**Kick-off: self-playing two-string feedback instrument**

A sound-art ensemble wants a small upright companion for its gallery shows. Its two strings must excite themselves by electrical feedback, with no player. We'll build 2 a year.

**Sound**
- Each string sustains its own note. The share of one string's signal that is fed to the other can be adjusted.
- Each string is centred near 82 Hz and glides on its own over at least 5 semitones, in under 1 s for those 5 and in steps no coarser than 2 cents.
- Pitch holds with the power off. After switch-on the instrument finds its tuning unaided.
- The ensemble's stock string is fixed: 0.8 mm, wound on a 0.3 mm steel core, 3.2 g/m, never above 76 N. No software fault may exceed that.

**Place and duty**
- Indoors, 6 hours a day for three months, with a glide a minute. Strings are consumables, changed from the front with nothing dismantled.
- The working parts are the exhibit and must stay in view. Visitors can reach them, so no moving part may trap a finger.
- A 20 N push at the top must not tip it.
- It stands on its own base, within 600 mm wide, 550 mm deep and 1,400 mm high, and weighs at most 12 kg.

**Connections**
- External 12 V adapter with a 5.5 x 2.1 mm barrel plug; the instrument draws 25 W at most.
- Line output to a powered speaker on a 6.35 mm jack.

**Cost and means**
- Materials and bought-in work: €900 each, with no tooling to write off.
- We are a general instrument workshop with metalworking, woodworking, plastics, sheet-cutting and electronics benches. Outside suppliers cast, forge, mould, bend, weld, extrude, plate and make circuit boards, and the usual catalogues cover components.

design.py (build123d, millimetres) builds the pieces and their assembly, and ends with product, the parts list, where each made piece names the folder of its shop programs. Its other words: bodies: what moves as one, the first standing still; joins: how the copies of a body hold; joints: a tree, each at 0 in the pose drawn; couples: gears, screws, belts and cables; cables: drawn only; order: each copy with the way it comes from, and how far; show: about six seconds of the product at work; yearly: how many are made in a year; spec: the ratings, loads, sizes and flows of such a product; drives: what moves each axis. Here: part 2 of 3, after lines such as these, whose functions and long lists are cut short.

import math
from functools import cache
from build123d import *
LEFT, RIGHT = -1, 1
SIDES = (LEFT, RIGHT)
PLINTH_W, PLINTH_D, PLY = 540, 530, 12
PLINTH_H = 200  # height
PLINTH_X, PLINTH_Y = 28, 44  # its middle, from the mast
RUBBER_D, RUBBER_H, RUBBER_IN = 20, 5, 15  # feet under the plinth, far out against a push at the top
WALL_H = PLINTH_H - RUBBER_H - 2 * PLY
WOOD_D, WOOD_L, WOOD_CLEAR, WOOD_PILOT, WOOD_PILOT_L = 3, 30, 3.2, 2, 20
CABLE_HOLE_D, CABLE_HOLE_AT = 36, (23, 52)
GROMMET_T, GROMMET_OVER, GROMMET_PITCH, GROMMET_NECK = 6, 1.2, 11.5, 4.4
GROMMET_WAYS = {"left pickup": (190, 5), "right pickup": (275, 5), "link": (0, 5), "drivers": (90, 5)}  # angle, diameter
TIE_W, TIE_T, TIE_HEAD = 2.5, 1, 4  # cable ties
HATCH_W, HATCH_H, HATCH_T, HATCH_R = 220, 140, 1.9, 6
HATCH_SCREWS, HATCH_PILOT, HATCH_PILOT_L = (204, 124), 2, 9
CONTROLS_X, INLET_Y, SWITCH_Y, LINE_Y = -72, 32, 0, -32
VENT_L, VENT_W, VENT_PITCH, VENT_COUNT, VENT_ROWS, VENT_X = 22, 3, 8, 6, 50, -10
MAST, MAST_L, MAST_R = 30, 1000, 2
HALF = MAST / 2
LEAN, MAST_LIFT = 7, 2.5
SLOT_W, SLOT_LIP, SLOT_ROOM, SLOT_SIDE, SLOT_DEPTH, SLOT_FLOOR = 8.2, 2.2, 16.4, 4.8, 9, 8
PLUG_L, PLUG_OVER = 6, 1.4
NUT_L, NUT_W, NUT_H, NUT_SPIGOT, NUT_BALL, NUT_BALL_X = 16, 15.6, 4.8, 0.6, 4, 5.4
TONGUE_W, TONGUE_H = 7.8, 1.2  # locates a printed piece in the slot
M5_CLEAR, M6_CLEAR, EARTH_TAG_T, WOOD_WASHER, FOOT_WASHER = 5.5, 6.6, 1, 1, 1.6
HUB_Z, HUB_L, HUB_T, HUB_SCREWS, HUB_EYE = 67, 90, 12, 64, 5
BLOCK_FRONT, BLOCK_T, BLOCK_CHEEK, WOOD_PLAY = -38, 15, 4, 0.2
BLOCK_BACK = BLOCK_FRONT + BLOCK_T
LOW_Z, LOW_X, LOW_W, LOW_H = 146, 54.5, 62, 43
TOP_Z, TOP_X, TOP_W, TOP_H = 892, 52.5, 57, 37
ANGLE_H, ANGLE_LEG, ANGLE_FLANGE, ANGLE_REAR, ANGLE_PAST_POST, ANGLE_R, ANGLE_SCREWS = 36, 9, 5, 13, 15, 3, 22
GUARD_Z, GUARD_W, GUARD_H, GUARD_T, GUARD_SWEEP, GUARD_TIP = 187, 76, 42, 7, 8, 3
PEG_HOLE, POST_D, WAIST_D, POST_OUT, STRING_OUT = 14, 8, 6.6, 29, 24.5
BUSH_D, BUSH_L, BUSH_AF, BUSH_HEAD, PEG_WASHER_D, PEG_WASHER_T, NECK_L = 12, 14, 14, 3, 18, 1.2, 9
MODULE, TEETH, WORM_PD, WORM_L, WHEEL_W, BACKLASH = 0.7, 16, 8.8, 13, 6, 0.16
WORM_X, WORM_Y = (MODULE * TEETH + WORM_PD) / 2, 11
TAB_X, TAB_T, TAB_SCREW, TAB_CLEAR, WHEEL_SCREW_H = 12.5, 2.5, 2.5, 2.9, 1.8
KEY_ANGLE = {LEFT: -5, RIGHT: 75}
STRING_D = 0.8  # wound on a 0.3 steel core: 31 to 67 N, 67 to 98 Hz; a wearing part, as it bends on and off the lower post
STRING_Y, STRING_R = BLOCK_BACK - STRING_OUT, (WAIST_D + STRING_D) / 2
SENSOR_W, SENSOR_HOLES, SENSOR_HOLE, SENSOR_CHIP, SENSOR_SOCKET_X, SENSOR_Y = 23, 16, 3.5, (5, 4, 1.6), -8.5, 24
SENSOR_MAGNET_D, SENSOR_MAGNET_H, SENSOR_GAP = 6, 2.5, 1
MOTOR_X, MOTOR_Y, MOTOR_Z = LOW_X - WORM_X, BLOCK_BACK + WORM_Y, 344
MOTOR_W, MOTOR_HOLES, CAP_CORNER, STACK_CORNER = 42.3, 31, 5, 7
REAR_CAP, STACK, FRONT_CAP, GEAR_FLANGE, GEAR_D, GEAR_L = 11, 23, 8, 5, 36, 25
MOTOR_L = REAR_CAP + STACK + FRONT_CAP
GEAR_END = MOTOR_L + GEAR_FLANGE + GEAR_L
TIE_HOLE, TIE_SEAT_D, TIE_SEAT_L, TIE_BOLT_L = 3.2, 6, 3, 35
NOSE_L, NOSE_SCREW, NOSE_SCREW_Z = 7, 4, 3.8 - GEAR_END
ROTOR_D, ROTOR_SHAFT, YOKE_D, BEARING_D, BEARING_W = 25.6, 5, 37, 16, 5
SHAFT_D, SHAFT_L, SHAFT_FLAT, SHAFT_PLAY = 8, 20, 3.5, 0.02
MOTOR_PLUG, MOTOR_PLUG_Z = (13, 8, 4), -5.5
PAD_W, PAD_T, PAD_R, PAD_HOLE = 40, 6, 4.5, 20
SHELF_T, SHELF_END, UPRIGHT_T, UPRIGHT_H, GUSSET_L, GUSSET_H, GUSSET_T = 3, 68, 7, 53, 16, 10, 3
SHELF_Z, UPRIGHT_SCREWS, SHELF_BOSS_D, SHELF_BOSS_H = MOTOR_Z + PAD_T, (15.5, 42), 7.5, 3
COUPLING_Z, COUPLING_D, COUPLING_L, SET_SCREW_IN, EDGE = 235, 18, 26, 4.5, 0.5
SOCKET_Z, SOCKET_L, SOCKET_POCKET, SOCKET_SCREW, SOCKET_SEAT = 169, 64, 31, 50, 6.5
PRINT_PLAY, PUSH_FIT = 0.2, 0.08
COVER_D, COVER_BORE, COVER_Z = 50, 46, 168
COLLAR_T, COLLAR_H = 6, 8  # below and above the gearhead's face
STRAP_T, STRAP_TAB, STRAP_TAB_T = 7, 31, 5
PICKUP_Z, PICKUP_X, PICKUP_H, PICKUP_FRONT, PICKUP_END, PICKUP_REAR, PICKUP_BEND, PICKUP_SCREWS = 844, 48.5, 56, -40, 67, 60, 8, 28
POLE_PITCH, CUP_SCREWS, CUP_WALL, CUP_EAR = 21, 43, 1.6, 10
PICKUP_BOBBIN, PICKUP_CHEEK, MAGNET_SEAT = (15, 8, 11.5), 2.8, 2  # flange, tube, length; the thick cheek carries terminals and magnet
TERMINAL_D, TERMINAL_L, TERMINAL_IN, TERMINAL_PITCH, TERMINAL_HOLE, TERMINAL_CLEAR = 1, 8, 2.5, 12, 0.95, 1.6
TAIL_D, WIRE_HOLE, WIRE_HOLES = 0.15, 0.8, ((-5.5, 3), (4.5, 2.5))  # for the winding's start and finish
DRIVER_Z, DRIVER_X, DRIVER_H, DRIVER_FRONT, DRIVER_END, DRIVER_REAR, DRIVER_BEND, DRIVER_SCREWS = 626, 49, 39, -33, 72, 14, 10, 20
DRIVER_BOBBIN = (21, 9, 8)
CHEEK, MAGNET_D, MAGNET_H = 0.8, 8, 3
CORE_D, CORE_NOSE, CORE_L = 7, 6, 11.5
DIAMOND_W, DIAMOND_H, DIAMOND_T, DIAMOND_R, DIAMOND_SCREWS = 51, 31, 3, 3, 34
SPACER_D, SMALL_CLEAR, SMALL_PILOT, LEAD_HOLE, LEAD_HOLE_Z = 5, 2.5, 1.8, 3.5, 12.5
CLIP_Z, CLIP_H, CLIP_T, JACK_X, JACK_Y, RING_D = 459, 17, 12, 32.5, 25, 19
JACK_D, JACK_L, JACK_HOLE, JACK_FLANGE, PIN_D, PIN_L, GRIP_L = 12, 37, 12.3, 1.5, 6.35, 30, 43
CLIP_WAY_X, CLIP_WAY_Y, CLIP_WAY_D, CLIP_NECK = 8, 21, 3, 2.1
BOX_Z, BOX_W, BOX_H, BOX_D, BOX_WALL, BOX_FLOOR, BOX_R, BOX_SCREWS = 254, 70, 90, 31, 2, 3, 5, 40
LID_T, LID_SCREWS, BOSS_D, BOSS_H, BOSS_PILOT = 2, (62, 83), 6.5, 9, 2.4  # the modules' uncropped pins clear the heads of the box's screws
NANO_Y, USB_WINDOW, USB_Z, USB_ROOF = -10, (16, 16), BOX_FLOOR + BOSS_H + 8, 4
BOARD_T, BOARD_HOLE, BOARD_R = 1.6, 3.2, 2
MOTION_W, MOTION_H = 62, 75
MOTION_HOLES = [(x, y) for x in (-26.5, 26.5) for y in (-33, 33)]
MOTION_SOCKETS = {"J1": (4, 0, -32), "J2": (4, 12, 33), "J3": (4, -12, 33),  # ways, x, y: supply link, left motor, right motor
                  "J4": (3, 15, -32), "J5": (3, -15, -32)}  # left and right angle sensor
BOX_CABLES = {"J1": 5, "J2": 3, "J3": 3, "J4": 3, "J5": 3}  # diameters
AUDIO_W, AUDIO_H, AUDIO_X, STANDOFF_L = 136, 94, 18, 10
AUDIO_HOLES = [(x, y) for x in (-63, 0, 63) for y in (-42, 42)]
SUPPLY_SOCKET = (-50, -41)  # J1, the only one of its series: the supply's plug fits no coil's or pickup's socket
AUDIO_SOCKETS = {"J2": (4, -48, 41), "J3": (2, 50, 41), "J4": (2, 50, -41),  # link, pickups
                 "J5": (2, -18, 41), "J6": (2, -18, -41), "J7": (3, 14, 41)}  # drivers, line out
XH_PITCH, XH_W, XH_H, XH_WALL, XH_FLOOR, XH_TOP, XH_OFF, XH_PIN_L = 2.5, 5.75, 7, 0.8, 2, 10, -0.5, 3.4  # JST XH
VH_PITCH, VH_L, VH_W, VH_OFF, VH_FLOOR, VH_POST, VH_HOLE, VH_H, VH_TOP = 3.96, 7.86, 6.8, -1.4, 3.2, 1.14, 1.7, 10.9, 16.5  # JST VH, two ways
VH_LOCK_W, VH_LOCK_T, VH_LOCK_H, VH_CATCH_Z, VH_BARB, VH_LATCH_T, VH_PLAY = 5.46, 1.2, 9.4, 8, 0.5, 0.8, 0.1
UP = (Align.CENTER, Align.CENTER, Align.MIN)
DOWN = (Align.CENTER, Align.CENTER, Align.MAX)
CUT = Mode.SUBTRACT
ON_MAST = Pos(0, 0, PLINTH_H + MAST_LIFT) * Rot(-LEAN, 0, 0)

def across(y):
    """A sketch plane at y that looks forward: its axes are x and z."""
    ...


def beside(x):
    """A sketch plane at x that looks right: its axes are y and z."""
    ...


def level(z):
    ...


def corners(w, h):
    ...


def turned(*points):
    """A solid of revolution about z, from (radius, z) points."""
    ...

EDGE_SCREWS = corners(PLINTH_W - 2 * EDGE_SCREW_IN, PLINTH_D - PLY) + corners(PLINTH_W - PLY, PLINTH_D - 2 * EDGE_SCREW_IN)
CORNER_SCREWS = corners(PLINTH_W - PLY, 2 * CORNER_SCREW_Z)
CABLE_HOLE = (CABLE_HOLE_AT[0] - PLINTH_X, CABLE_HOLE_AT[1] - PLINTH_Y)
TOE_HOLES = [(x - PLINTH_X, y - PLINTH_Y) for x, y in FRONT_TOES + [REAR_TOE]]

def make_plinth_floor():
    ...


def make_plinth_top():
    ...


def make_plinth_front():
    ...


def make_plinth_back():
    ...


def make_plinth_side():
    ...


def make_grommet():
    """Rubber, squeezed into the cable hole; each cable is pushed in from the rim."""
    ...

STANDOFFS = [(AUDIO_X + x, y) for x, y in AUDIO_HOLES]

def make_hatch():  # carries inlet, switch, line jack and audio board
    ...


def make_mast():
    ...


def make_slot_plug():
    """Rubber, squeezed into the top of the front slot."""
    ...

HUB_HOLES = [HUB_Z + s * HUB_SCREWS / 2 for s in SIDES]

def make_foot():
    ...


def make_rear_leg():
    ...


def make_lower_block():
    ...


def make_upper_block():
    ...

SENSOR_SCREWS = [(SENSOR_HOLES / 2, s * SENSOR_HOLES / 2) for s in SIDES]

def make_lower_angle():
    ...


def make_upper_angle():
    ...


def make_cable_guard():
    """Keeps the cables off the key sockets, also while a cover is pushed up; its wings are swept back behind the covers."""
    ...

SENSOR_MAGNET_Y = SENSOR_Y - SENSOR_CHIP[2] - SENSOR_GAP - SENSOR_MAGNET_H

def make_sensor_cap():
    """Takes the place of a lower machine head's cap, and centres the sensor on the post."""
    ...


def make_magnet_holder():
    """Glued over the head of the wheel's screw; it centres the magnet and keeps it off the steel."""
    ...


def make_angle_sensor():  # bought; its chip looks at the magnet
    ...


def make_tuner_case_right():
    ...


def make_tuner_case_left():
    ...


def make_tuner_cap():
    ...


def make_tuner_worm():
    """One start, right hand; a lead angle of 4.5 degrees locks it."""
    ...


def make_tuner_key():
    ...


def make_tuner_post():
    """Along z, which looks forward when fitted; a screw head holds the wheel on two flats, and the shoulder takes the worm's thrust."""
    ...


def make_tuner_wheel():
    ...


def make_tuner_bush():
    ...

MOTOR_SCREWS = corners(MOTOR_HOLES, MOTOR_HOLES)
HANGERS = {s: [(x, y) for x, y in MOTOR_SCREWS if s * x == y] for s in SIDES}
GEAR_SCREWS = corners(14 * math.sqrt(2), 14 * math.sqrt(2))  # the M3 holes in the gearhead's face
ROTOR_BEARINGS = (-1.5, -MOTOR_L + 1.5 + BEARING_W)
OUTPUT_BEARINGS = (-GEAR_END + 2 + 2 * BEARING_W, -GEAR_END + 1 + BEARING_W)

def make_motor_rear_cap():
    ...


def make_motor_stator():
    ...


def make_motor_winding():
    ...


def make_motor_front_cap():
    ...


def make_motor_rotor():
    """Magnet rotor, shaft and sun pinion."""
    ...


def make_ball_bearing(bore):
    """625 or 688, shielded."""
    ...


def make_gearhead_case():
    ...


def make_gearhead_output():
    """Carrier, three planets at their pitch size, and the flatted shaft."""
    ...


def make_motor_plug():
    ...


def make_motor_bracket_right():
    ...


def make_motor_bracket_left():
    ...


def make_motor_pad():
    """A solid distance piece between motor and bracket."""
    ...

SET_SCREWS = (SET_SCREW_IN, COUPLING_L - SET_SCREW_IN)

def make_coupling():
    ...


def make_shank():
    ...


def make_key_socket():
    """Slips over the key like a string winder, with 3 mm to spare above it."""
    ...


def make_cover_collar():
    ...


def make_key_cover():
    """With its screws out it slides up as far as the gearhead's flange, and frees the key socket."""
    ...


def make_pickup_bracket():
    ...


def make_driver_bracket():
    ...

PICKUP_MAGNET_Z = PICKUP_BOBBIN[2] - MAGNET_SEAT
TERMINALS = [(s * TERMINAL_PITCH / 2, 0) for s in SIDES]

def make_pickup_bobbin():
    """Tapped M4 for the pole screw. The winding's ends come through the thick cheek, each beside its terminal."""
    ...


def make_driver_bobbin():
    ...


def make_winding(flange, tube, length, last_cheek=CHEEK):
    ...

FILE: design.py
def make_pickup_cup():
    """Holds two coils, wound against each other, and their magnets. The terminals stand through its floor and keep the coils from turning."""
    room, high = PICKUP_BOBBIN[0] + 1, PICKUP_MAGNET_Z + MAGNET_H + CUP_WALL
    with BuildPart() as cup:
        with BuildSketch():
            SlotCenterToCenter(POLE_PITCH, room + 2 * CUP_WALL, rotation=90)
        extrude(amount=high)
        with BuildSketch():
            SlotCenterToCenter(CUP_SCREWS, BOSS_D, rotation=90)
        extrude(amount=high)
        chamfer(cup.edges().group_by(Axis.Z)[-1], 0.5)
        with BuildSketch():
            SlotCenterToCenter(POLE_PITCH, room, rotation=90)
        extrude(amount=PICKUP_BOBBIN[2] + PRINT_PLAY, mode=CUT)
        with GridLocations(0, POLE_PITCH, 1, 2):
            Hole(MAGNET_D / 2 + PRINT_PLAY, PICKUP_MAGNET_Z + MAGNET_H + PRINT_PLAY)
            with Locations(*TERMINALS):
                Hole(TERMINAL_CLEAR / 2)
        with GridLocations(0, CUP_SCREWS, 1, 2):
            Hole(SMALL_PILOT / 2, CUP_EAR)
    return cup.part


def make_driver_core():
    body, nose, length = CORE_D / 2, CORE_NOSE / 2, DRIVER_BOBBIN[2]
    return turned((0, 0), (body, 0), (body, length), (nose, length), (nose, CORE_L - EDGE), (nose - EDGE, CORE_L), (0, CORE_L))


def make_diamond():
    with BuildPart() as diamond:
        with BuildSketch() as outline:
            Polygon((DIAMOND_W / 2, 0), (0, DIAMOND_H / 2), (-DIAMOND_W / 2, 0), (0, -DIAMOND_H / 2), align=None)
            fillet(outline.vertices(), DIAMOND_R)
            Circle((CORE_NOSE + PRINT_PLAY) / 2, mode=CUT)
            with GridLocations(DIAMOND_SCREWS, 0, 2, 1):
                Circle(SMALL_CLEAR / 2, mode=CUT)
        extrude(amount=DIAMOND_T)
    return diamond.part


# ---------------------------------------------------------------- jacks, driver box and boards

def make_jack_clip():
    with BuildPart() as clip:
        with BuildSketch():
            with Locations((0, HALF)):
                Rectangle(2 * JACK_X - 6, CLIP_T, align=(Align.CENTER, Align.MIN))
                Rectangle(TONGUE_W, TONGUE_H, align=(Align.CENTER, Align.MAX))
            with Locations(*[(s * JACK_X, JACK_Y) for s in SIDES]):
                Circle(RING_D / 2)
                Circle(JACK_HOLE / 2, mode=CUT)
            with Locations(*[(s * CLIP_WAY_X, CLIP_WAY_Y) for s in SIDES]):  # the driver leads are pressed in from behind
                Circle(CLIP_WAY_D / 2, mode=CUT)
                Rectangle(CLIP_NECK, CLIP_T, align=(Align.CENTER, Align.MIN), mode=CUT)
                with Locations((0, HALF + CLIP_T - CLIP_WAY_Y)):
                    RegularPolygon(CLIP_NECK / 2 + EDGE, 4, mode=CUT)
        extrude(amount=CLIP_H / 2, both=True)
        chamfer(clip.edges().filter_by(GeomType.CIRCLE).filter_by(lambda edge: edge.is_closed), EDGE)
        with BuildSketch(Plane.XZ):
            Circle(M5_CLEAR / 2)
        extrude(amount=-HALF - CLIP_T, mode=CUT)
    return clip.part


def make_jack():
    """Its flange bears on z = 0; the tags stand at the far end."""
    with BuildPart() as jack:
        add(turned((0, -JACK_FLANGE), (7, -JACK_FLANGE), (7.5, -1), (7.5, 0), (JACK_D / 2, 0), (JACK_D / 2, JACK_L - 2), (4.5, JACK_L), (0, JACK_L)))
        Hole(PIN_D / 2 + 0.03, PIN_L)
        with Locations((0, 0, 4)):  # the tip spring, which catches in the plug's groove
            Box(5, 4, PIN_L - 4, align=(Align.MIN, Align.CENTER, Align.MIN), mode=CUT)
        with BuildSketch(Plane.XZ):
            groove = PIN_L - 7 - JACK_FLANGE
            Polygon((3.5, 4), (3.9, 4), (3.9, groove + 2), (3.5, groove + 2), (2.4, groove), (3.5, groove - 2), align=None)
        extrude(amount=1.5, both=True)
        with Locations((0, 0, JACK_L)), GridLocations(0, 2, 1, 3):
            Box(3, 0.6, 7, align=UP)
    return jack.part


def make_jack_plug():
    pin = PIN_D / 2
    return turned((0, PIN_L), (2.9, PIN_L - 3), (2.3, PIN_L - 7), (pin, PIN_L - 9), (pin, 0), (5.5, 0), (6, -1), (6, -GRIP_L + 10), (5.2, -GRIP_L), (0, -GRIP_L))


def make_driver_box():
    """Its floor lies on z = 0, against the back of the mast."""
    with BuildPart() as box:
        with BuildSketch():
            RectangleRounded(BOX_W, BOX_H, BOX_R)
        extrude(amount=BOX_D)
        with BuildSketch(level(BOX_FLOOR)):
            RectangleRounded(BOX_W - 2 * BOX_WALL, BOX_H - 2 * BOX_WALL, BOX_R - BOX_WALL)
        extrude(amount=BOX_D, mode=CUT)
        with Locations(*corners(*LID_SCREWS)):
            Cylinder(BOSS_D / 2, BOX_D, align=UP)
        with Locations(*MOTION_HOLES):
            Cylinder(BOSS_D / 2, BOX_FLOOR + BOSS_H, align=UP)
        with Locations(*[(x, y, BOX_D) for x, y in corners(*LID_SCREWS)], *[(x, y, BOX_FLOOR + BOSS_H) for x, y in MOTION_HOLES]):
            Cylinder(BOSS_PILOT / 2, 8.4, align=DOWN, mode=CUT)
        with GridLocations(0, BOX_SCREWS, 1, 2):
            Hole(M5_CLEAR / 2)
        with BuildSketch(beside(BOX_W / 2)) as window:  # for the Nano's USB plug; its sloped roof prints without support
            with Locations((NANO_Y, USB_Z)):
                Rectangle(*USB_WINDOW)
            chamfer(window.vertices().group_by(Axis.Y)[-1], USB_ROOF)
        extrude(amount=-BOX_WALL, mode=CUT)
        with BuildSketch(across(-BOX_H / 2)), Locations((0, BOX_D / 2 + 2)), GridLocations(7, 0, 7, 1):  # air inlet
            SlotOverall(14, VENT_W, rotation=90)
        extrude(amount=-BOX_WALL, mode=CUT)
    return box.part


def make_box_lid():
    with BuildPart() as lid:
        with BuildSketch():
            RectangleRounded(BOX_W, BOX_H, BOX_R)
            with Locations(*corners(*LID_SCREWS)):
                Circle(BOARD_HOLE / 2, mode=CUT)
            with Locations((0, 13)), GridLocations(7, 0, 7, 1):
                SlotOverall(VENT_L, VENT_W, rotation=90, mode=CUT)
            for ref, (ways, x, y) in MOTION_SOCKETS.items():  # a notch for each cable, too narrow for the tie on it
                with Locations((x, math.copysign(BOX_H / 2, y))):
                    SlotCenterToCenter(BOX_H - 2 * abs(y + XH_OFF), BOX_CABLES[ref] + 2 * PRINT_PLAY, rotation=90, mode=CUT)
        extrude(amount=LID_T)
    return lid.part


def board(width, height, holes):
    with BuildPart() as card:
        with BuildSketch():
            RectangleRounded(width, height, BOARD_R)
            with Locations(*holes):
                Circle(BOARD_HOLE / 2, mode=CUT)
        extrude(amount=BOARD_T)
    return card.part


def make_motion_board():
    return board(MOTION_W, MOTION_H, MOTION_HOLES)


def make_audio_board():
    with BuildPart() as card:
        add(board(AUDIO_W, AUDIO_H, AUDIO_HOLES))
        with Locations(SUPPLY_SOCKET), GridLocations(VH_PITCH, 0, 2, 1):
            Hole(VH_HOLE / 2)
    return card.part


def make_xh_plug(ways, tight=PUSH_FIT):
    """Its two ribs key it in the socket."""
    with BuildPart() as plug:
        with BuildSketch(level(XH_FLOOR)), Locations((0, XH_OFF)):
            Rectangle(XH_PITCH * ways + 0.8 + tight, XH_W - 2 * XH_WALL + tight)
            with Locations((0, XH_W / 2 - XH_WALL / 2)), GridLocations(XH_PITCH * (ways - 1), 0, 2, 1):
                Rectangle(1, XH_WALL)
        extrude(amount=XH_TOP - XH_FLOOR)
    return plug.part


def make_xh_socket(ways):
    with BuildPart() as socket:
        with Locations((0, XH_OFF)):
            Box(XH_PITCH * ways + 0.8 + 2 * XH_WALL, XH_W, XH_H, align=UP)
        add(make_xh_plug(ways, 0), mode=CUT)
    return socket.part


def make_supply_socket():
    """Two square posts on a wafer, and a barbed wall for the plug's latch."""
    wall = VH_OFF + VH_W / 2
    back = wall + VH_LOCK_T
    with BuildPart() as socket:
        with Locations((0, VH_OFF)):
            Box(VH_L, VH_W, VH_FLOOR, align=UP)
        with GridLocations(VH_PITCH, 0, 2, 1):
            Box(VH_POST, VH_POST, VH_H, align=UP)
        with BuildSketch(Plane.YZ):
            Polygon((wall, 0), (back, 0), (back, VH_CATCH_Z), (back + VH_BARB, VH_CATCH_Z), (back - VH_BARB, VH_LOCK_H), (wall, VH_LOCK_H), align=None)
        extrude(amount=VH_LOCK_W / 2, both=True)
    return socket.part


def make_supply_plug():
    """It stands on the socket's wafer; its latch hooks under the barb, and lets it in one way round only."""
    side = VH_OFF + VH_W / 2 - VH_PLAY
    tip, hook, root = VH_OFF + VH_W / 2 + VH_LOCK_T + VH_PLAY, VH_CATCH_Z - VH_PLAY, VH_TOP - 2 * VH_LATCH_T
    inner, outer, low = tip + VH_BARB, tip + VH_BARB + VH_LATCH_T, hook - 2 * VH_LATCH_T
    with BuildPart() as plug:
        with BuildSketch(level(VH_FLOOR)), Locations((0, VH_OFF)):
            Rectangle(VH_L, VH_W - 2 * VH_PLAY)
        extrude(amount=VH_TOP - VH_FLOOR)
        with GridLocations(VH_PITCH, 0, 2, 1):
            Box(VH_POST + VH_PLAY, VH_POST + VH_PLAY, VH_H + 1, align=UP, mode=CUT)
        with BuildSketch(Plane.YZ):
            Polygon((side, VH_TOP), (side, root), (inner, root), (inner, hook), (tip, hook), (inner, low), (outer, low), (outer, VH_TOP), align=None)
        extrude(amount=VH_LOCK_W / 2, both=True)
    return plug.part


def make_inlet():
    with BuildPart() as inlet:
        add(turned((0, -13), (3.25, -13), (3.25, -8), (4, -8), (4, 0), (5, 0), (5, 2), (2.8, 2), (2.8, -7), (1.05, -7), (1.05, 0), (0, 0)))
    return inlet.part


def make_switch():
    with BuildPart() as switch:
        Box(21, 15, 2, align=UP)
        Box(19, 12.7, 11, align=DOWN)
        with GridLocations(7, 0, 2, 1):
            Box(0.8, 4.8, 17, align=DOWN)
        with BuildSketch(Plane.XZ):
            Polygon((-8, 2), (8, 2), (8, 5), (0, 3), (-8, 3), align=None)
        extrude(amount=5, both=True)
        with BuildSketch(Plane.XZ):  # catches behind the panel
            for s in SIDES:
                Polygon((s * 9, -HATCH_T), (s * 10.1, -HATCH_T), (s * 9, -8), align=None)
        extrude(amount=2, both=True)
    return switch.part


# ---------------------------------------------------------------- standard parts

def make_button_screw(d, length):
    """ISO 7380."""
    head, high, key = {2.5: (4.7, 1.4, 1.5), 3: (5.7, 1.65, 2), 4: (7.6, 2.2, 2.5), 5: (9.5, 2.75, 3), 6: (10.5, 3.3, 4)}[d]
    with BuildPart() as screw:
        with BuildSketch(Plane.XZ):
            with BuildLine():
                Polyline((0.65 * key, high), (0, high), (0, -length), (0.38 * d, -length), (d / 2, 0.12 * d - length), (d / 2, 0), (head / 2, 0), (head / 2, 0.15 * high))
                RadiusArc((head / 2, 0.15 * high), (0.65 * key, high), -0.6 * head)
            make_face()
        revolve(axis=Axis.Z)
        with BuildSketch(level(high)):
            RegularPolygon(key / 2, 6, major_radius=False)
        extrude(amount=-0.6 * high, mode=CUT)
    return screw.part


def make_flange_screw(length):
    """ISO 7380-2, M5."""
    with BuildPart() as screw:
        add(make_button_screw(5, length))
        Cylinder(11.8 / 2, 1, align=UP)
    return screw.part


def make_cap_screw(length):
    """ISO 4762, M3."""
    with BuildPart() as screw:
        add(turned((0, -length), (1.14, -length), (1.5, 0.36 - length), (1.5, 0), (2.75, 0), (2.75, 2.7), (2.5, 3), (0, 3)))
        with BuildSketch(level(3)):
            RegularPolygon(2.5 / 2, 6, major_radius=False)
        extrude(amount=-1.65, mode=CUT)
    return screw.part


def cross_recess(body, d, top):
    with BuildPart() as screw:
        add(body)
        with BuildSketch(level(top)):
            Rectangle(d, 0.22 * d)
            Rectangle(0.22 * d, d)
        extrude(amount=-0.4 * d, mode=CUT)
    return screw.part


def make_tapping_screw(d, length):
    high = 0.83 * d
    return cross_recess(turned((0, -length), (0.2, -length), (d / 2, 0.8 * d - length), (d / 2, 0), (0.95 * d, 0), (0.95 * d, 0.58 * high), (0.63 * d, high), (0, high)), d, high)


def make_tie_bolt():
    return cross_recess(turned((0, -TIE_BOLT_L), (1.5, -TIE_BOLT_L), (1.5, 0), (2.8, 0), (2.8, 1.2), (1.6, 2.4), (0, 2.4)), 3, 2.4)


def make_wood_screw(d, length):
    return cross_recess(turned((0, -length), (0.1, -length), (d / 2, 1.2 * d - length), (d / 2, -d / 2), (d, 0), (0, 0)), d, 0)


def make_set_screw(d, length):
    with BuildPart() as screw:
        add(turned((0, -length), (0.38 * d, -length), (d / 2, 0.12 * d - length), (d / 2, 0), (0, 0)))
        with BuildSketch():
            RegularPolygon(d / 4, 6, major_radius=False)
        extrude(amount=-1.5, mode=CUT)
    return screw.part


def make_ring(bore, outside, high):
    """Washers and spacers."""
    return turned((bore / 2, 0), (outside / 2, 0), (outside / 2, high), (bore / 2, high))


def make_earth_tag():
    with BuildPart() as tag:
        with BuildSketch():
            Circle(5)
            Rectangle(10, 3.5, align=(Align.MAX, Align.CENTER))
            Circle(5.3 / 2, mode=CUT)
        extrude(amount=EARTH_TAG_T)
    return tag.part


def make_cable_tie(d):
    """Drawn tight on a cable, it hangs below z = 0 and takes a pull off the plug."""
    with BuildPart() as tie:
        Cylinder(d / 2 + TIE_T, TIE_W, align=DOWN)
        with Locations((d / 2 + TIE_T / 2, 0, 0)):
            Box(TIE_HEAD, TIE_HEAD, TIE_HEAD, align=(Align.MIN, Align.CENTER, Align.MAX))
        Hole(d / 2)
    return tie.part


def make_hex(bore, flats, high):
    """Nuts and stand-offs."""
    with BuildPart() as nut:
        with BuildSketch():
            RegularPolygon(flats / 2, 6, major_radius=False)
            Circle(bore / 2, mode=CUT)
        extrude(amount=high)
    return nut.part


def make_slot_nut(d):
    """Its shoulders bear under the slot's lips at z = 0; a sprung ball presses on the slot's floor, so it stays where it is pushed."""
    half = [(TONGUE_W / 2, NUT_SPIGOT), (TONGUE_W / 2, 0), (NUT_W / 2, 0), (NUT_W / 2, -2.4), (NUT_W / 2 - 2.4, -NUT_H)]
    with BuildPart() as nut:
        with BuildSketch(Plane.YZ):
            Polygon(*half, *[(-y, z) for y, z in reversed(half)], align=None)
        extrude(amount=NUT_L / 2, both=True)
        Hole(d / 2)
        with Locations((NUT_BALL_X, 0, SLOT_LIP - SLOT_DEPTH + NUT_BALL / 2)):
            Sphere(NUT_BALL / 2)
    return nut.part


def make_terminal():
    r = TERMINAL_D / 2
    return turned((0, 0), (r - 0.2, 0), (r, 0.3), (r, TERMINAL_L - 0.3), (r - 0.2, TERMINAL_L), (0, TERMINAL_L))


def make_magnet(d, high):
    with BuildPart() as magnet:
        Cylinder(d / 2, high, align=UP)
        chamfer(magnet.edges().filter_by(GeomType.CIRCLE), 0.2)
    return magnet.part


def make_rubber_foot(d, high):
    return turned((0, 0), (0, -high), (0.42 * d, -high), (d / 2, 0))


# ---------------------------------------------------------------- places

def facing(at, z_dir, x_dir=(1, 0, 0)):
    return Plane(at, x_dir=x_dir, z_dir=z_dir).location


def spot(*xyz):
    """A point of the mast's frame, in the product's."""
    return list((ON_MAST * Pos(*xyz)).position)


def way(*xyz):
    """A direction of the mast's frame, in the product's."""
    return list((Rot(-LEAN, 0, 0) * Pos(*xyz)).position)


def on_side(side, z):
    """A piece drawn for the right side, turned over for the left."""
    return ON_MAST * Pos(0, 0, z) * Rot(0, 90 - side * 90, 0)


def in_slot(face, z, out):
    """On a slot's centre line, so far out from the mast's face, looking outward."""
    return ON_MAST * facing(Vector(face) * (HALF + out) + Vector(0, 0, z), face, (0, 0, 1))


def side_fixings(heights, grip):
    return [((s, 0, 0), z, grip) for s in SIDES for z in heights]


def pair(z, apart):
    return [z + s * apart / 2 for s in SIDES]


FORE, AFT = (0, -1, 0), (0, 1, 0)
# Screws into slot nuts: the face, the height, the thickness that is clamped
FIX_ANGLE = side_fixings(pair(LOW_Z, ANGLE_SCREWS) + pair(TOP_Z, ANGLE_SCREWS), ANGLE_LEG)
FIX_CLIP = [(AFT, CLIP_Z, CLIP_T)]
FIX_BRACKET = (side_fixings([SHELF_Z + z for z in UPRIGHT_SCREWS], UPRIGHT_T) + side_fixings(pair(DRIVER_Z, DRIVER_SCREWS) + pair(PICKUP_Z, PICKUP_SCREWS), STRAP_T)
               + [(AFT, GUARD_Z, GUARD_T)])
FIX_BOX = [(AFT, BOX_Z + BOX_SCREWS / 2, BOX_FLOOR), (AFT, BOX_Z - BOX_SCREWS / 2, BOX_FLOOR + EARTH_TAG_T)]
FIX_M5 = FIX_ANGLE + FIX_CLIP + FIX_BRACKET + FIX_BOX
FIX_M6 = [(face, z, HUB_T) for face in (FORE, AFT) for z in HUB_HOLES]

HEADS = [(s, s * x, z) for x, z in ((LOW_X, LOW_Z), (TOP_X, TOP_Z)) for s in SIDES]  # lower left and right, then upper
CASES = [ON_MAST * Pos(x, BLOCK_BACK, z) for s, x, z in HEADS]
WORMS = [ON_MAST * Pos(x - s * WORM_X, MOTOR_Y, z) * Rot(0, 0, KEY_ANGLE[s]) for s, x, z in HEADS]
POST_ANGLE = {s: s * (KEY_ANGLE[s] - 90 + s * 90) / TEETH for s in SIDES}
POSTS = [ON_MAST * facing((x, BLOCK_BACK, z), FORE) * Rot(0, 0, POST_ANGLE[s]) for s, x, z in HEADS]
PEGS = [ON_MAST * facing((x, BLOCK_FRONT, z), FORE) for s, x, z in HEADS]
TABS = [ON_MAST * facing((x + s * TAB_X, BLOCK_BACK + TAB_T, z), AFT) for s, x, z in HEADS]
SENSORS = [ON_MAST * facing((s * LOW_X, BLOCK_BACK, LOW_Z), AFT, (s, 0, 0)) for s in SIDES]
MOTORS = [ON_MAST * Pos(s * MOTOR_X, MOTOR_Y, MOTOR_Z) for s in SIDES]
COVERS = [p * Pos(0, 0, -GEAR_END) * Rot(0, 0, 45 * s - 45) for s, p in zip(SIDES, MOTORS)]  # turned so that the screws are in front and outside
SHAFTS = [ON_MAST * Pos(s * MOTOR_X, MOTOR_Y, 0) * Rot(0, 0, KEY_ANGLE[s]) for s in SIDES]
POLES = [ON_MAST * facing((s * PICKUP_X, PICKUP_FRONT, z), FORE) for s in SIDES for z in pair(PICKUP_Z, POLE_PITCH)]
SPOOLS = [ON_MAST * facing((s * PICKUP_X, PICKUP_FRONT + STRAP_T, z), AFT) for s in SIDES for z in pair(PICKUP_Z, POLE_PITCH)]
CUPS = [ON_MAST * facing((s * PICKUP_X, PICKUP_FRONT + STRAP_T, PICKUP_Z), AFT) for s in SIDES]
DRIVERS = [ON_MAST * facing((s * DRIVER_X, DRIVER_FRONT, DRIVER_Z), FORE) for s in SIDES]
SPACERS = [p * Pos(x, 0, 0) for p in DRIVERS for x in pair(0, DIAMOND_SCREWS)]
JACKS = [ON_MAST * Pos(s * JACK_X, JACK_Y, CLIP_Z - CLIP_H / 2) for s in SIDES]
BOX = ON_MAST * facing((0, HALF, BOX_Z), AFT, (-1, 0, 0))
MOTION = BOX * Pos(0, 0, BOX_FLOOR + BOSS_H)

PLINTH = Pos(PLINTH_X, PLINTH_Y, (PLINTH_H + RUBBER_H) / 2)
TOP = PLINTH * Pos(0, 0, WALL_H / 2 + PLY)
UNDER_TOES = [TOP * facing((x, y, -PLY), (0, 0, -1)) for x, y in TOE_HOLES]
FLOOR = PLINTH * facing((0, 0, -WALL_H / 2 - PLY), (0, 0, -1))
FRONT = PLINTH * facing((0, -PLINTH_D / 2, 0), FORE)
BACK = PLINTH * facing((0, PLINTH_D / 2, 0), AFT, (-1, 0, 0))
WALLS = [PLINTH * facing((s * PLINTH_W / 2, 0, 0), (s, 0, 0), (0, s, 0)) for s in SIDES]
CONTROLS = BACK * Pos(CONTROLS_X, 0, HATCH_T)
LINE_JACK = CONTROLS * Pos(0, LINE_Y, 0) * Rot(180, 0, 0)
AUDIO = BACK * Pos(AUDIO_X, 0, -STANDOFF_L) * Rot(180, 0, 0)
SUPPLY = AUDIO * Pos(*SUPPLY_SOCKET, BOARD_T)
SOCKETS = [("Motion board-1", ref, n, MOTION * Pos(x, y, BOARD_T)) for ref, (n, x, y) in MOTION_SOCKETS.items()]
SOCKETS += [("Audio board-1", ref, n, AUDIO * Pos(x, y, BOARD_T)) for ref, (n, x, y) in AUDIO_SOCKETS.items()]
SOCKETS += [(f"Angle sensor-{n}", "J1", 3, p * Pos(SENSOR_SOCKET_X, 0, SENSOR_Y + BOARD_T) * Rot(0, 0, 90)) for n, p in enumerate(SENSORS, 1)]
TIES = [(d, TOP * Pos(*CABLE_HOLE, -GROMMET_T) * Rot(0, 0, angle) * Pos(GROMMET_PITCH, 0, 0) * Rot(0, 0, 180)) for angle, d in GROMMET_WAYS.values()]
TIES += [(BOX_CABLES[ref], BOX * Pos(x, y + XH_OFF, BOX_D) * Rot(0, 0, 180)) for ref, (n, x, y) in MOTION_SOCKETS.items()]


def sockets(ways):
    return [place for card, ref, n, place in SOCKETS if n == ways]


if __name__ == "__main__":
    side_wall, wood_screw, rubber_foot = make_plinth_side(), make_wood_screw(WOOD_D, WOOD_L), make_rubber_foot(RUBBER_D, RUBBER_H)
    nut_m5, nut_m6 = make_slot_nut(5), make_slot_nut(6)
    wood_washer, foot_washer = make_ring(4.3, 12, WOOD_WASHER), make_ring(6.4, 18, FOOT_WASHER)
    button, flanged, tapping, tie = cache(make_button_screw), cache(make_flange_screw), cache(make_tapping_screw), cache(make_cable_tie)
    lower_block, upper_block, lower_angle, upper_angle = make_lower_block(), make_upper_block(), make_lower_angle(), make_upper_angle()
    sensor_cap, sensor, holder, sensor_magnet = make_sensor_cap(), make_angle_sensor(), make_magnet_holder(), make_magnet(SENSOR_MAGNET_D, SENSOR_MAGNET_H)
    case_left, case_right, cap, worm, key = make_tuner_case_left(), make_tuner_case_right(), make_tuner_cap(), make_tuner_worm(), make_tuner_key()
    post, wheel, bush, peg_washer = make_tuner_post(), make_tuner_wheel(), make_tuner_bush(), make_ring(BUSH_D + 0.2, PEG_WASHER_D, PEG_WASHER_T)
    rear_cap, stator, winding, front_cap, rotor = make_motor_rear_cap(), make_motor_stator(), make_motor_winding(), make_motor_front_cap(), make_motor_rotor()
    gear_case, output, motor_plug = make_gearhead_case(), make_gearhead_output(), make_motor_plug()
    tie_bolt, motor_screw, nose_screw = make_tie_bolt(), make_cap_screw(50), make_set_screw(NOSE_SCREW, NOSE_SCREW)
    rotor_bearing, output_bearing = make_ball_bearing(ROTOR_SHAFT), make_ball_bearing(SHAFT_D)
    motor_pad, coupling, set_screw, shank, key_socket = make_motor_pad(), make_coupling(), make_set_screw(4, 5), make_shank(), make_key_socket()
    cover_collar, key_cover = make_cover_collar(), make_key_cover()
    pickup_bracket, pickup_bobbin, pickup_coil, cup = make_pickup_bracket(), make_pickup_bobbin(), make_winding(*PICKUP_BOBBIN, PICKUP_CHEEK), make_pickup_cup()
    driver_bracket, driver_bobbin, driver_coil, core = make_driver_bracket(), make_driver_bobbin(), make_winding(*DRIVER_BOBBIN), make_driver_core()
    diamond, magnet, terminal, spacer = make_diamond(), make_magnet(MAGNET_D, MAGNET_H), make_terminal(), make_ring(2.7, SPACER_D, DRIVER_BOBBIN[2])
    jack, jack_nut, jack_plug, standoff = make_jack(), make_hex(JACK_D, 14, 2), make_jack_plug(), make_hex(3, 5.5, STANDOFF_L)
    xh_socket, xh_plug = cache(make_xh_socket), cache(make_xh_plug)

    assembly = Compound(children=[
        TOP * make_plinth_top(),  # Plinth top-1
        FLOOR * make_plinth_floor(),  # Plinth floor-1
        FRONT * make_plinth_front(),  # Plinth front-1
        BACK * make_plinth_back(),  # Plinth back-1
        *[p * side_wall for p in WALLS],  # Plinth side
        *[p * Pos(x, y) * wood_screw for p in (FRONT, BACK) for x, y in CORNER_SCREWS],  # Plinth screw
        *[p * Pos(x, y) * wood_screw for p in (TOP, FLOOR) for x, y in EDGE_SCREWS],  # Plinth screw
        *[Pos(PLINTH_X + x, PLINTH_Y + y, RUBBER_H) * rubber_foot for x, y in corners(PLINTH_W - 2 * RUBBER_IN, PLINTH_D - 2 * RUBBER_IN)],  # Plinth foot
        TOP * Pos(*CABLE_HOLE, -GROMMET_T) * make_grommet(),  # Grommet-1
        BACK * make_hatch(),  # Hatch-1
        *[BACK * Pos(x, y, HATCH_T) * tapping(2.9, 9.5) for x, y in corners(*HATCH_SCREWS)],  # Hatch screw
        CONTROLS * Pos(0, INLET_Y) * make_inlet(),  # Supply inlet-1
        CONTROLS * Pos(0, INLET_Y, -HATCH_T - 4) * make_hex(8, 13, 4),  # Inlet nut-1
        CONTROLS * Pos(0, SWITCH_Y) * make_switch(),  # Switch-1
        *[BACK * Pos(x, y, -STANDOFF_L) * standoff for x, y in STANDOFFS],  # Stand-off
        *[BACK * Pos(x, y, HATCH_T) * button(3, 6) for x, y in STANDOFFS],  # Stand-off screw
        *[AUDIO * Pos(x, y, BOARD_T) * button(3, 6) for x, y in AUDIO_HOLES],  # Stand-off screw
        AUDIO * make_audio_board(),  # Audio board-1

        ON_MAST * make_mast(),  # Mast-1
        ON_MAST * Pos(0, 0, MAST_L - PLUG_L) * Rot(0, 0, -90) * make_slot_plug(),  # Slot plug-1
        ON_MAST * make_foot(),  # Foot-1
        ON_MAST * make_rear_leg(),  # Rear leg-1
        *[in_slot(face, z, -SLOT_LIP) * nut_m6 for face, z, grip in FIX_M6],  # Slot nut M6
        *[in_slot(face, z, grip) * foot_washer for face, z, grip in FIX_M6],  # Foot washer
        *[in_slot(face, z, grip + FOOT_WASHER) * button(6, 22) for face, z, grip in FIX_M6],  # Foot screw
        *[in_slot(face, z, -SLOT_LIP) * nut_m5 for face, z, grip in FIX_M5],  # Slot nut M5
        in_slot(AFT, BOX_Z - BOX_SCREWS / 2, BOX_FLOOR) * make_earth_tag(),  # Earth tag-1
        *[in_slot(*fix) * flanged(16) for fix in FIX_ANGLE],  # Block screw
        *[in_slot(*fix) * flanged(20) for fix in FIX_CLIP],  # Clip screw
        *[in_slot(*fix) * flanged(14) for fix in FIX_BRACKET],  # Bracket screw
        *[in_slot(*fix) * flanged(10) for fix in FIX_BOX],  # Box mounting screw
        *[p * wood_washer for p in UNDER_TOES],  # Wood washer
        *[p * Pos(0, 0, WOOD_WASHER) * tapping(4.2, 25) for p in UNDER_TOES],  # Toe screw

        *[on_side(s, LOW_Z) * lower_block for s in SIDES],  # Lower block
        *[on_side(s, TOP_Z) * upper_block for s in SIDES],  # Upper block
        *[on_side(s, LOW_Z) * lower_angle for s in SIDES],  # Lower angle

        *[on_side(s, TOP_Z) * upper_angle for s in SIDES],  # Upper angle
        ON_MAST * Pos(0, 0, GUARD_Z) * make_cable_guard(),  # Cable guard-1
        *[p * case_left for p in CASES[0::2]],  # Tuner case left
        *[p * case_right for p in CASES[1::2]],  # Tuner case right
        *[p * cap for p in CASES[2:]],  # Tuner cap
        *[p * worm for p in WORMS],  # Tuner worm
        *[p * key for p in WORMS[:2]],  # Tuner key
        *[p * post for p in POSTS],  # Tuner post
        *[p * wheel for p in POSTS],  # Tuner wheel
        *[p * peg_washer for p in PEGS],  # Peg washer
        *[p * Pos(0, 0, PEG_WASHER_T) * bush for p in PEGS],  # Peg bush
        *[p * button(TAB_SCREW, 6) for p in TABS],  # Tuner screw
        *[p * holder for p in SENSORS],  # Magnet holder
        *[p * Pos(0, 0, SENSOR_MAGNET_Y) * sensor_magnet for p in SENSORS],  # Sensor magnet
        *[p * sensor_cap for p in SENSORS],  # Sensor cap
        *[p * Pos(0, 0, SENSOR_Y) * sensor for p in SENSORS],  # Angle sensor
        *[p * Pos(x, y, SENSOR_Y + BOARD_T) * button(3, 30) for p in SENSORS for x, y in SENSOR_SCREWS],  # Sensor screw

        ON_MAST * Pos(0, 0, SHELF_Z) * make_motor_bracket_left(),  # Motor bracket left-1
        ON_MAST * Pos(0, 0, SHELF_Z) * make_motor_bracket_right(),  # Motor bracket right-1
        *[p * motor_pad for p in MOTORS],  # Motor pad
        *[p * Pos(x, y, PAD_T + SHELF_T + SHELF_BOSS_H) * motor_screw for s, p in zip(SIDES, MOTORS) for x, y in HANGERS[s]],  # Motor screw
        *[p * Pos(x, y, -TIE_SEAT_L) * tie_bolt for s, p in zip(SIDES, MOTORS) for x, y in HANGERS[-s]],  # Tie bolt
        *[p * rear_cap for p in MOTORS],  # Motor rear cap
        *[p * stator for p in MOTORS],  # Motor stator
        *[p * winding for p in MOTORS],  # Motor winding
        *[p * front_cap for p in MOTORS],  # Motor front cap
        *[p * rotor for p in MOTORS],  # Motor rotor
        *[p * Pos(0, 0, z) * rotor_bearing for p in MOTORS for z in ROTOR_BEARINGS],  # Rotor bearing
        *[p * gear_case for p in MOTORS],  # Gearhead case
        *[p * facing((0, EDGE - GEAR_D / 2, NOSE_SCREW_Z), FORE) * nose_screw for p in MOTORS],  # Gearhead screw
        *[p * Pos(0, 0, z) * output_bearing for p in MOTORS for z in OUTPUT_BEARINGS],  # Output bearing
        *[p * Pos(0, 0, MOTOR_Z) * output for p in SHAFTS],  # Gearhead output
        *[p * Pos(0, MOTOR_W / 2 + 1, MOTOR_PLUG_Z) * motor_plug for p in MOTORS],  # Motor plug
        *[p * Pos(0, 0, COUPLING_Z) * coupling for p in SHAFTS],  # Coupling
        *[p * facing((0, -SHAFT_FLAT - 5, COUPLING_Z + z), FORE) * set_screw for p in SHAFTS for z in SET_SCREWS],  # Set screw
        *[p * Pos(0, 0, SOCKET_Z + SOCKET_L) * shank for p in SHAFTS],  # Shank
        *[p * Pos(0, 0, SOCKET_Z) * key_socket for p in SHAFTS],  # Key socket
        *[p * facing((0, -SOCKET_SEAT, SOCKET_Z + SOCKET_SCREW), FORE) * button(3, 10) for p in SHAFTS],  # Socket screw
        *[p * cover_collar for p in COVERS],  # Cover collar
        *[p * facing((x, y, -COLLAR_T), (0, 0, -1)) * button(3, 10) for p in COVERS for x, y in GEAR_SCREWS[::3]],  # Collar screw
        *[p * key_cover for p in COVERS],  # Key cover
        *[p * facing(Vector(face) * (COVER_D / 2) + Vector(0, 0, -GEAR_END - COLLAR_T / 2), face, (0, 0, 1)) * tapping(2.9, 9.5) for s, p in zip(SIDES, MOTORS) for face in (FORE, (s, 0, 0))],  # Cover screw

        *[on_side(s, PICKUP_Z) * pickup_bracket for s in SIDES],  # Pickup bracket
        *[p * button(4, 16) for p in POLES],  # Pole screw
        *[p * pickup_bobbin for p in SPOOLS],  # Pickup bobbin
        *[p * pickup_coil for p in SPOOLS],  # Pickup winding
        *[p * Pos(x, y, PICKUP_BOBBIN[2] - TERMINAL_IN) * terminal for p in SPOOLS for x, y in TERMINALS],  # Pickup terminal
        *[p * Pos(0, 0, PICKUP_MAGNET_Z) * magnet for p in SPOOLS],  # Magnet
        *[p * Pos(0, 0, -MAGNET_H) * magnet for p in DRIVERS],  # Magnet
        *[p * cup for p in CUPS],  # Pickup cup
        *[ON_MAST * facing((s * PICKUP_X, PICKUP_FRONT, z), FORE) * tapping(2.2, 16) for s in SIDES for z in pair(PICKUP_Z, CUP_SCREWS)],  # Coil screw
        *[on_side(s, DRIVER_Z) * driver_bracket for s in SIDES],  # Driver bracket
        *[p * driver_bobbin for p in DRIVERS],  # Driver bobbin
        *[p * driver_coil for p in DRIVERS],  # Driver winding
        *[p * core for p in DRIVERS],  # Driver core
        *[p * spacer for p in SPACERS],  # Spacer
        *[p * Pos(0, 0, DRIVER_BOBBIN[2]) * diamond for p in DRIVERS],  # Diamond
        *[p * Pos(0, 0, DRIVER_BOBBIN[2] + DIAMOND_T) * tapping(2.2, 16) for p in SPACERS],  # Coil screw

        ON_MAST * Pos(0, 0, CLIP_Z) * make_jack_clip(),  # Jack clip-1
        *[p * jack for p in JACKS + [LINE_JACK]],  # Jack
        *[p * jack_nut for p in [j * Pos(0, 0, CLIP_H) for j in JACKS] + [LINE_JACK * Pos(0, 0, HATCH_T)]],  # Jack nut
        *[p * Pos(0, 0, -JACK_FLANGE) * jack_plug for p in JACKS],  # Jack plug
        BOX * make_driver_box(),  # Driver box-1
        BOX * Pos(0, 0, BOX_D) * make_box_lid(),  # Box lid-1
        MOTION * make_motion_board(),  # Motion board-1
        *[MOTION * Pos(x, y, BOARD_T) * tapping(2.9, 9.5) for x, y in MOTION_HOLES],  # Box screw
        *[BOX * Pos(x, y, BOX_D + LID_T) * tapping(2.9, 9.5) for x, y in corners(*LID_SCREWS)],  # Box screw
        SUPPLY * make_supply_socket(),  # Supply socket-1
        SUPPLY * make_supply_plug(),  # Supply plug-1
        *[p * xh_socket(2) for p in sockets(2)],  # Socket 2-way
        *[p * xh_socket(3) for p in sockets(3)],  # Socket 3-way
        *[p * xh_socket(4) for p in sockets(4)],  # Socket 4-way
        *[p * xh_plug(2) for p in sockets(2)],  # Plug 2-way
        *[p * xh_plug(3) for p in sockets(3)],  # Plug 3-way
        *[p * xh_plug(4) for p in sockets(4)],  # Plug 4-way
        *[p * tie(5) for d, p in TIES if d == 5],  # Cable tie 5
        *[p * tie(3) for d, p in TIES if d == 3],  # Cable tie 3
    ])


# ---------------------------------------------------------------- product

def made(name, material, finish, threads=None):
    return {name: {"folder": name.lower().replace(" ", "_"), "material": material, "finish": finish, **({"threads": threads} if threads else {})}}


def bought(name, title, finish=None, material=None, grams=None, threads=None, **more):
    given = {"finish": finish, "material": material, "grams": grams, "threads": threads}
    return {name: {"bought": title, **{k: v for k, v in given.items() if v}, **more}}


def thread(male, d, pitch, start, end):
    return {"male": male, "d": d, "pitch": pitch, "from": list(start), "to": list(end)}


def flange_screw(name, length):
    return bought(name, f"flanged button head screw M5 x {length}, ISO 7380-2", ZINC, "bolt steel 23MnB4", round(1.4 + 0.12 * length, 1), [thread(True, 5, 0.8, (0, 0, 0), (0, 0, -length))])


def copies(name, *numbers):
    return [f"{name}-{n}" for n in numbers]


def run(name, first, last):
    return copies(name, *range(first, last + 1))


BRIGHT_RED, DARK_RED, BLACK, GREY = "#e8141e plastic", "#8a2226 plastic", "black plastic", "#a9a8a6 plastic"
ZINC = "zinc steel"
STEPPER = "NEMA 17 stepper motor 1.5 A 0.42 N m with planetary gearbox 5.18:1"
TUNER = "bass machine head, sealed worm gearbox 16:1"

PIECES = {
    **made("Plinth top", "plywood", "maple"), **made("Plinth floor", "plywood", "maple"), **made("Plinth front", "plywood", "maple"),
    **made("Plinth back", "plywood", "maple"), **made("Plinth side", "plywood", "maple"),
    **made("Hatch", "aluminium 5052-H32", "aluminium"),
    **made("Mast", "aluminium 6063-T6", "aluminium"),
    **made("Slot plug", "rubber NR", "black rubber"), **made("Grommet", "rubber NR", "black rubber"),
    **made("Foot", "PETG", BRIGHT_RED), **made("Rear leg", "PETG", BRIGHT_RED),
    **made("Lower block", "pine", "pine"), **made("Upper block", "pine", "pine"),
    **made("Lower angle", "aluminium 6061-T6", "aluminium"), **made("Upper angle", "aluminium 6061-T6", "aluminium"),
    **made("Cable guard", "PETG", BLACK), **made("Sensor cap", "PETG", BLACK), **made("Magnet holder", "PETG", BLACK),
    **made("Motor bracket left", "PETG", BLACK), **made("Motor bracket right", "PETG", BLACK),
    **made("Motor pad", "PETG", BLACK),
    **made("Coupling", "aluminium 6061-T6", "aluminium"),
    **made("Shank", "stainless steel 303", "stainless steel"),
    **made("Key socket", "PETG", BLACK),
    **made("Cover collar", "PETG", BLACK), **made("Key cover", "PC", "clear plastic"),
    **made("Pickup bracket", "PETG", DARK_RED), **made("Driver bracket", "PETG", DARK_RED), **made("Jack clip", "PETG", "#a01c20 plastic"),
    **made("Pickup bobbin", "phenolic laminate", BLACK, [thread(False, 4, 0.7, (0, 0, 0), (0, 0, PICKUP_MAGNET_Z))]), **made("Driver bobbin", "PC", BLACK),
    **made("Pickup cup", "PETG", BLACK),
    **made("Driver core", "free-cutting steel 11SMnPb30", "brass"),
    **made("Diamond", "plywood", "maple"),
    **made("Driver box", "PETG", GREY), **made("Box lid", "PETG", GREY),
    **made("Motion board", "FR4", "green plastic"), **made("Audio board", "FR4", "green plastic"),

    **bought("Tuner case left", TUNER, "blackened steel", "zinc", 30, [thread(False, BUSH_D, 1, (0, -NECK_L, 0), (0, 0, 0))]),
    **bought("Tuner case right", TUNER, "blackened steel", "zinc", 30, [thread(False, BUSH_D, 1, (0, -NECK_L, 0), (0, 0, 0))]),
    **bought("Tuner cap", TUNER, "blackened steel", "zinc", 2),
    **bought("Tuner worm", TUNER, "stainless steel", "stainless steel 303", 11),
    **bought("Tuner key", TUNER, "blackened steel", "zinc", 12),
    **bought("Tuner post", TUNER, "blackened steel", "steel C45", 15),
    **bought("Tuner wheel", TUNER, "brass", "phosphor bronze", 4),
    **bought("Peg washer", "machine head washer 12.2 x 18 x 1.2", "blackened steel", "steel DC01", 1.3),
    **bought("Peg bush", "machine head bush M12x1", "blackened steel", "brass C360", 9, [thread(True, BUSH_D, 1, (0, 0, 0), (0, 0, -BUSH_L))]),
    **bought("Motor rear cap", STEPPER, "aluminium", "aluminium A380", 34),
    **bought("Motor stator", STEPPER, "black paint", "electrical steel M400-50A", 140),
    **bought("Motor winding", STEPPER, "copper", "copper", 45),
    **bought("Motor front cap", STEPPER, "aluminium", "aluminium A380", 28, [thread(False, 3, 0.5, (x, y, FRONT_CAP - MOTOR_L), (x, y, -MOTOR_L)) for x, y in MOTOR_SCREWS]),
    **bought("Tie bolt", STEPPER, ZINC, "bolt steel 23MnB4", 1.9, [thread(True, 3, 0.5, (0, 0, 0), (0, 0, -TIE_BOLT_L))]),
    **bought("Motor rotor", STEPPER, "steel", "steel C45", 85),
    **bought("Rotor bearing", STEPPER, "steel", "bearing steel 100Cr6", 5),
    **bought("Gearhead case", STEPPER, "stainless steel", "steel C45", 115, [thread(False, 3, 0.5, (x, y, -GEAR_END), (x, y, 5 - GEAR_END)) for x, y in GEAR_SCREWS]),
    **bought("Gearhead screw", STEPPER, "blackened steel", "bolt steel 23MnB4", 0.3),
    **bought("Output bearing", STEPPER, "steel", "bearing steel 100Cr6", 4),
    **bought("Gearhead output", STEPPER, "steel", "steel C45", 42),
    **bought("Motor plug", "JST PHR-6 plug", "white plastic", "PA6", 0.4),
    **bought("Pickup winding", "enamelled copper wire 0.05 mm, 5000 turns, 1.5 kohm", "copper", "copper", 3),
    **bought("Driver winding", "enamelled copper wire 0.25 mm, 470 turns, 7 ohm", "copper", "copper", 9),
    **bought("Magnet", f"MAGNET {MAGNET_D}x{MAGNET_H}"),
    **bought("Pickup terminal", f"knurled solder pin {TERMINAL_D} x {TERMINAL_L}, tinned", "zinc steel", "brass C260", 0.05),
    **bought("Angle sensor", f"AS5600 magnetic angle sensor module {SENSOR_W} x {SENSOR_W}, 5 V 7 mA, analogue output", "white plastic", "FR4", 2),
    **bought("Sensor magnet", f"diametric neodymium magnet {SENSOR_MAGNET_D} x {SENSOR_MAGNET_H}", "chrome", "steel C45", 0.5),
    **bought("Spacer", "nylon spacer 2.7 x 5 x 8", BLACK, "PA6", 0.2),
    **bought("Jack", "6.35 mm stereo barrel jack socket M12x1", "blackened steel", "brass C360", 16, [thread(True, JACK_D, 1, (0, 0, 0), (0, 0, JACK_L - 2))]),
    **bought("Jack nut", "jack socket nut M12x1", "chrome", "brass C360", 1, [thread(False, JACK_D, 1, (0, 0, 0), (0, 0, 2))]),
    **bought("Jack plug", "6.35 mm jack plug", BLACK, "PA6", 15),
    **bought("Supply inlet", "JACK 5.5x2.1"), **bought("Inlet nut", "ISO4035 M8x1"), **bought("Switch", "SWITCH rocker"),
    **bought("Stand-off", "hexagon spacer M3 x 10, tapped through", "brass", "brass C360", 1.6, [thread(False, 3, 0.5, (0, 0, 0), (0, 0, STANDOFF_L))]),
    **{k: v for n in (2, 3, 4) for k, v in bought(f"Socket {n}-way", f"JST B{n}B-XH-A header 3 A", "white plastic", "PA6", 0.15 * n).items()},
    **{k: v for n in (2, 3, 4) for k, v in bought(f"Plug {n}-way", f"JST XHP-{n} plug 3 A", "white plastic", "PA6", 0.12 * n).items()},
    **bought("Supply socket", "JST B2P-VH header 10 A", "white plastic", "PA6", 0.5), **bought("Supply plug", "JST VHR-2N plug 10 A", "white plastic", "PA6", 0.6),
    **bought("Slot nut M5", "slot nut M5 with spring ball, for slot 8", "zinc steel", "mild steel S235", 8, [thread(False, 5, 0.8, (0, 0, NUT_SPIGOT), (0, 0, -NUT_H))]),
    **bought("Slot nut M6", "slot nut M6 with spring ball, for slot 8", "zinc steel", "mild steel S235", 8, [thread(False, 6, 1, (0, 0, NUT_SPIGOT), (0, 0, -NUT_H))]),
    # These two come captive on their screws (ISO 10644 and ISO 10510), behind a rolled thread that isn't drawn
    **bought("Foot washer", "captive large washer for M6, 18 x 1.6", "zinc steel", "mild steel S235", 2.8),
    **bought("Wood washer", "captive large washer for ST4.2, 12 x 1", "zinc steel", "mild steel S235", 0.8),
    **bought("Cable tie 5", "cable tie 2.5 x 100, trimmed", BLACK, "PA6", 0.15), **bought("Cable tie 3", "cable tie 2.5 x 100, trimmed", BLACK, "PA6", 0.1),
    **bought("Earth tag", "ring terminal M5", "zinc steel", "copper", 0.7),
    **flange_screw("Block screw", 16), **flange_screw("Clip screw", 20), **flange_screw("Bracket screw", 14), **flange_screw("Box mounting screw", 10),
    **bought("Foot screw", "ISO7380 M6x22", ZINC), **bought("Pole screw", "ISO7380 M4x16", ZINC), **bought("Stand-off screw", "ISO7380 M3x6", ZINC),
    **bought("Sensor screw", "ISO7380 M3x30", "blackened steel"),
    # These four turn or shake: they are bought with a locking patch on the thread (DIN 267-28), which the names leave out
    **bought("Motor screw", "ISO4762 M3x50", "blackened steel"), **bought("Socket screw", "ISO7380 M3x10", ZINC), **bought("Collar screw", "ISO7380 M3x10", ZINC), **bought("Set screw", "ISO4026 M4x5"),
    **bought("Tuner screw", f"ISO7380 M{TAB_SCREW}x6", ZINC), **bought("Coil screw", "TAPPING 2.2x16", ZINC), **bought("Toe screw", "TAPPING 4.2x25", ZINC),
    **bought("Cover screw", "TAPPING 2.9x9.5", ZINC), **bought("Box screw", "TAPPING 2.9x9.5", ZINC), **bought("Hatch screw", "TAPPING 2.9x9.5", ZINC), **bought("Plinth screw", f"WOOD {WOOD_D}x{WOOD_L}", ZINC),
    **bought("Plinth foot", f"FOOT {RUBBER_D}x{RUBBER_H}"),
}


def wire(d, points, finish="black rubber", bodies=None):
    """A cable through the points, heading at each from the one before to the one after."""
    p = [Vector(q) for q in points]
    through = [[bodies[k] if bodies else "frame", list(q), list((p[min(k + 1, len(p) - 1)] - p[max(k - 1, 0)]).normalized())] for k, q in enumerate(p)]
    return {"d": d, "finish": finish, "through": through}


def along_mast(*points):
    return [spot(*p) for p in points]


def at(place, *points):
    return [list((place * Pos(*p)).position) for p in points]


def into_plug(card, ref, straight=(30, 15), pin=0):
    """The last stretch of a cable, down into a plug on a board."""
    place = next(p for c, r, n, p in SOCKETS if (c, r) == (card, ref))
    return at(place, *[(pin, XH_OFF, XH_TOP + h) for h in (*straight, 0)])


def into_supply(side, straight):
    """The last stretch of a wire, down into the supply's plug: plus on the left."""
    return at(SUPPLY, *[(side * VH_PITCH / 2, VH_OFF, VH_TOP + h) for h in (*straight, 0)])


def down_the_hole(name, ref, lane=0, aside=0):
    """Through the grommet to the audio board, with a loop on the floor that lets the hatch come out to reach fuse and plugs."""
    angle, plug = math.radians(GROMMET_WAYS[name][0]), into_plug("Audio board-1", ref, (42, 20))
    x, y = CABLE_HOLE_AT[0] + GROMMET_PITCH * math.cos(angle) + aside, CABLE_HOLE_AT[1] + GROMMET_PITCH * math.sin(angle)
    over, floor = plug[0][0] + lane - x, RUBBER_H + PLY + 7
    loop = [[x + share * over, y + back, z] for share, back, z in ((0.1, -8, 145), (0.45, -40, 95), (0.85, -45, 50), (1, -10, floor), (1, 40, floor + 2))]
    return [*[[x, y, PLINTH_H + z] for z in (5, 0, -PLY, -25)], *loop, [plug[0][0] + lane / 2, plug[0][1] - 42, (floor + 3 * plug[0][2]) / 4], *plug]


NAMES = {LEFT: "left", RIGHT: "right"}


def string(s):
    """Each end is bent into a post's slot and wound on twice; it leaves the upper post on the inner side and the lower one on its left."""
    def wrap(head, start, turn):
        slot = start + POST_ANGLE[s]
        angles = [math.radians(a) for a in [start + turn * 60 * k for k in range(12)] + [slot - turn * 22]]
        turns = [((STRING_R * math.cos(a), STRING_R * math.sin(a), STRING_OUT + 0.14 * k), (-turn * math.sin(a), turn * math.cos(a), 0)) for k, a in enumerate(angles)]
        u, v = math.cos(math.radians(slot)), math.sin(math.radians(slot))
        end = [((r * u, r * v, STRING_OUT + 1.8), (-u, -v, 0)) for r in (2.6, -3)]
        x, z = HEADS[head][1:]
        return [[spot(x + p[0], BLOCK_BACK - p[2], z + p[1]), way(h[0], 0, h[1])] for p, h in turns + end]
    n = SIDES.index(s)
    lower = [[f"{NAMES[s]} post", p, [-v for v in heading]] for p, heading in reversed(wrap(n, 180, 1))]
    upper = [[f"{NAMES[s]} upper post", p, heading] for p, heading in wrap(n + 2, 90 + s * 90, -s)]
    return {"d": STRING_D, "finish": "steel", "through": lower + upper}


TERMINAL_Y = PICKUP_FRONT + STRAP_T + PICKUP_BOBBIN[2] - TERMINAL_IN + TERMINAL_L


def winding_tail(spool, hole, terminal):
    """An end of a pickup's winding, skeined and soldered to its terminal."""
    face = PICKUP_BOBBIN[2] + PRINT_PLAY / 2
    return wire(TAIL_D, at(spool, (*hole, face - PICKUP_CHEEK - 1), (*hole, face - 1), (*hole, face - 0.3),
                           ((hole[0] + terminal[0]) / 2, hole[1] / 2, face), (*terminal, face)), "copper")
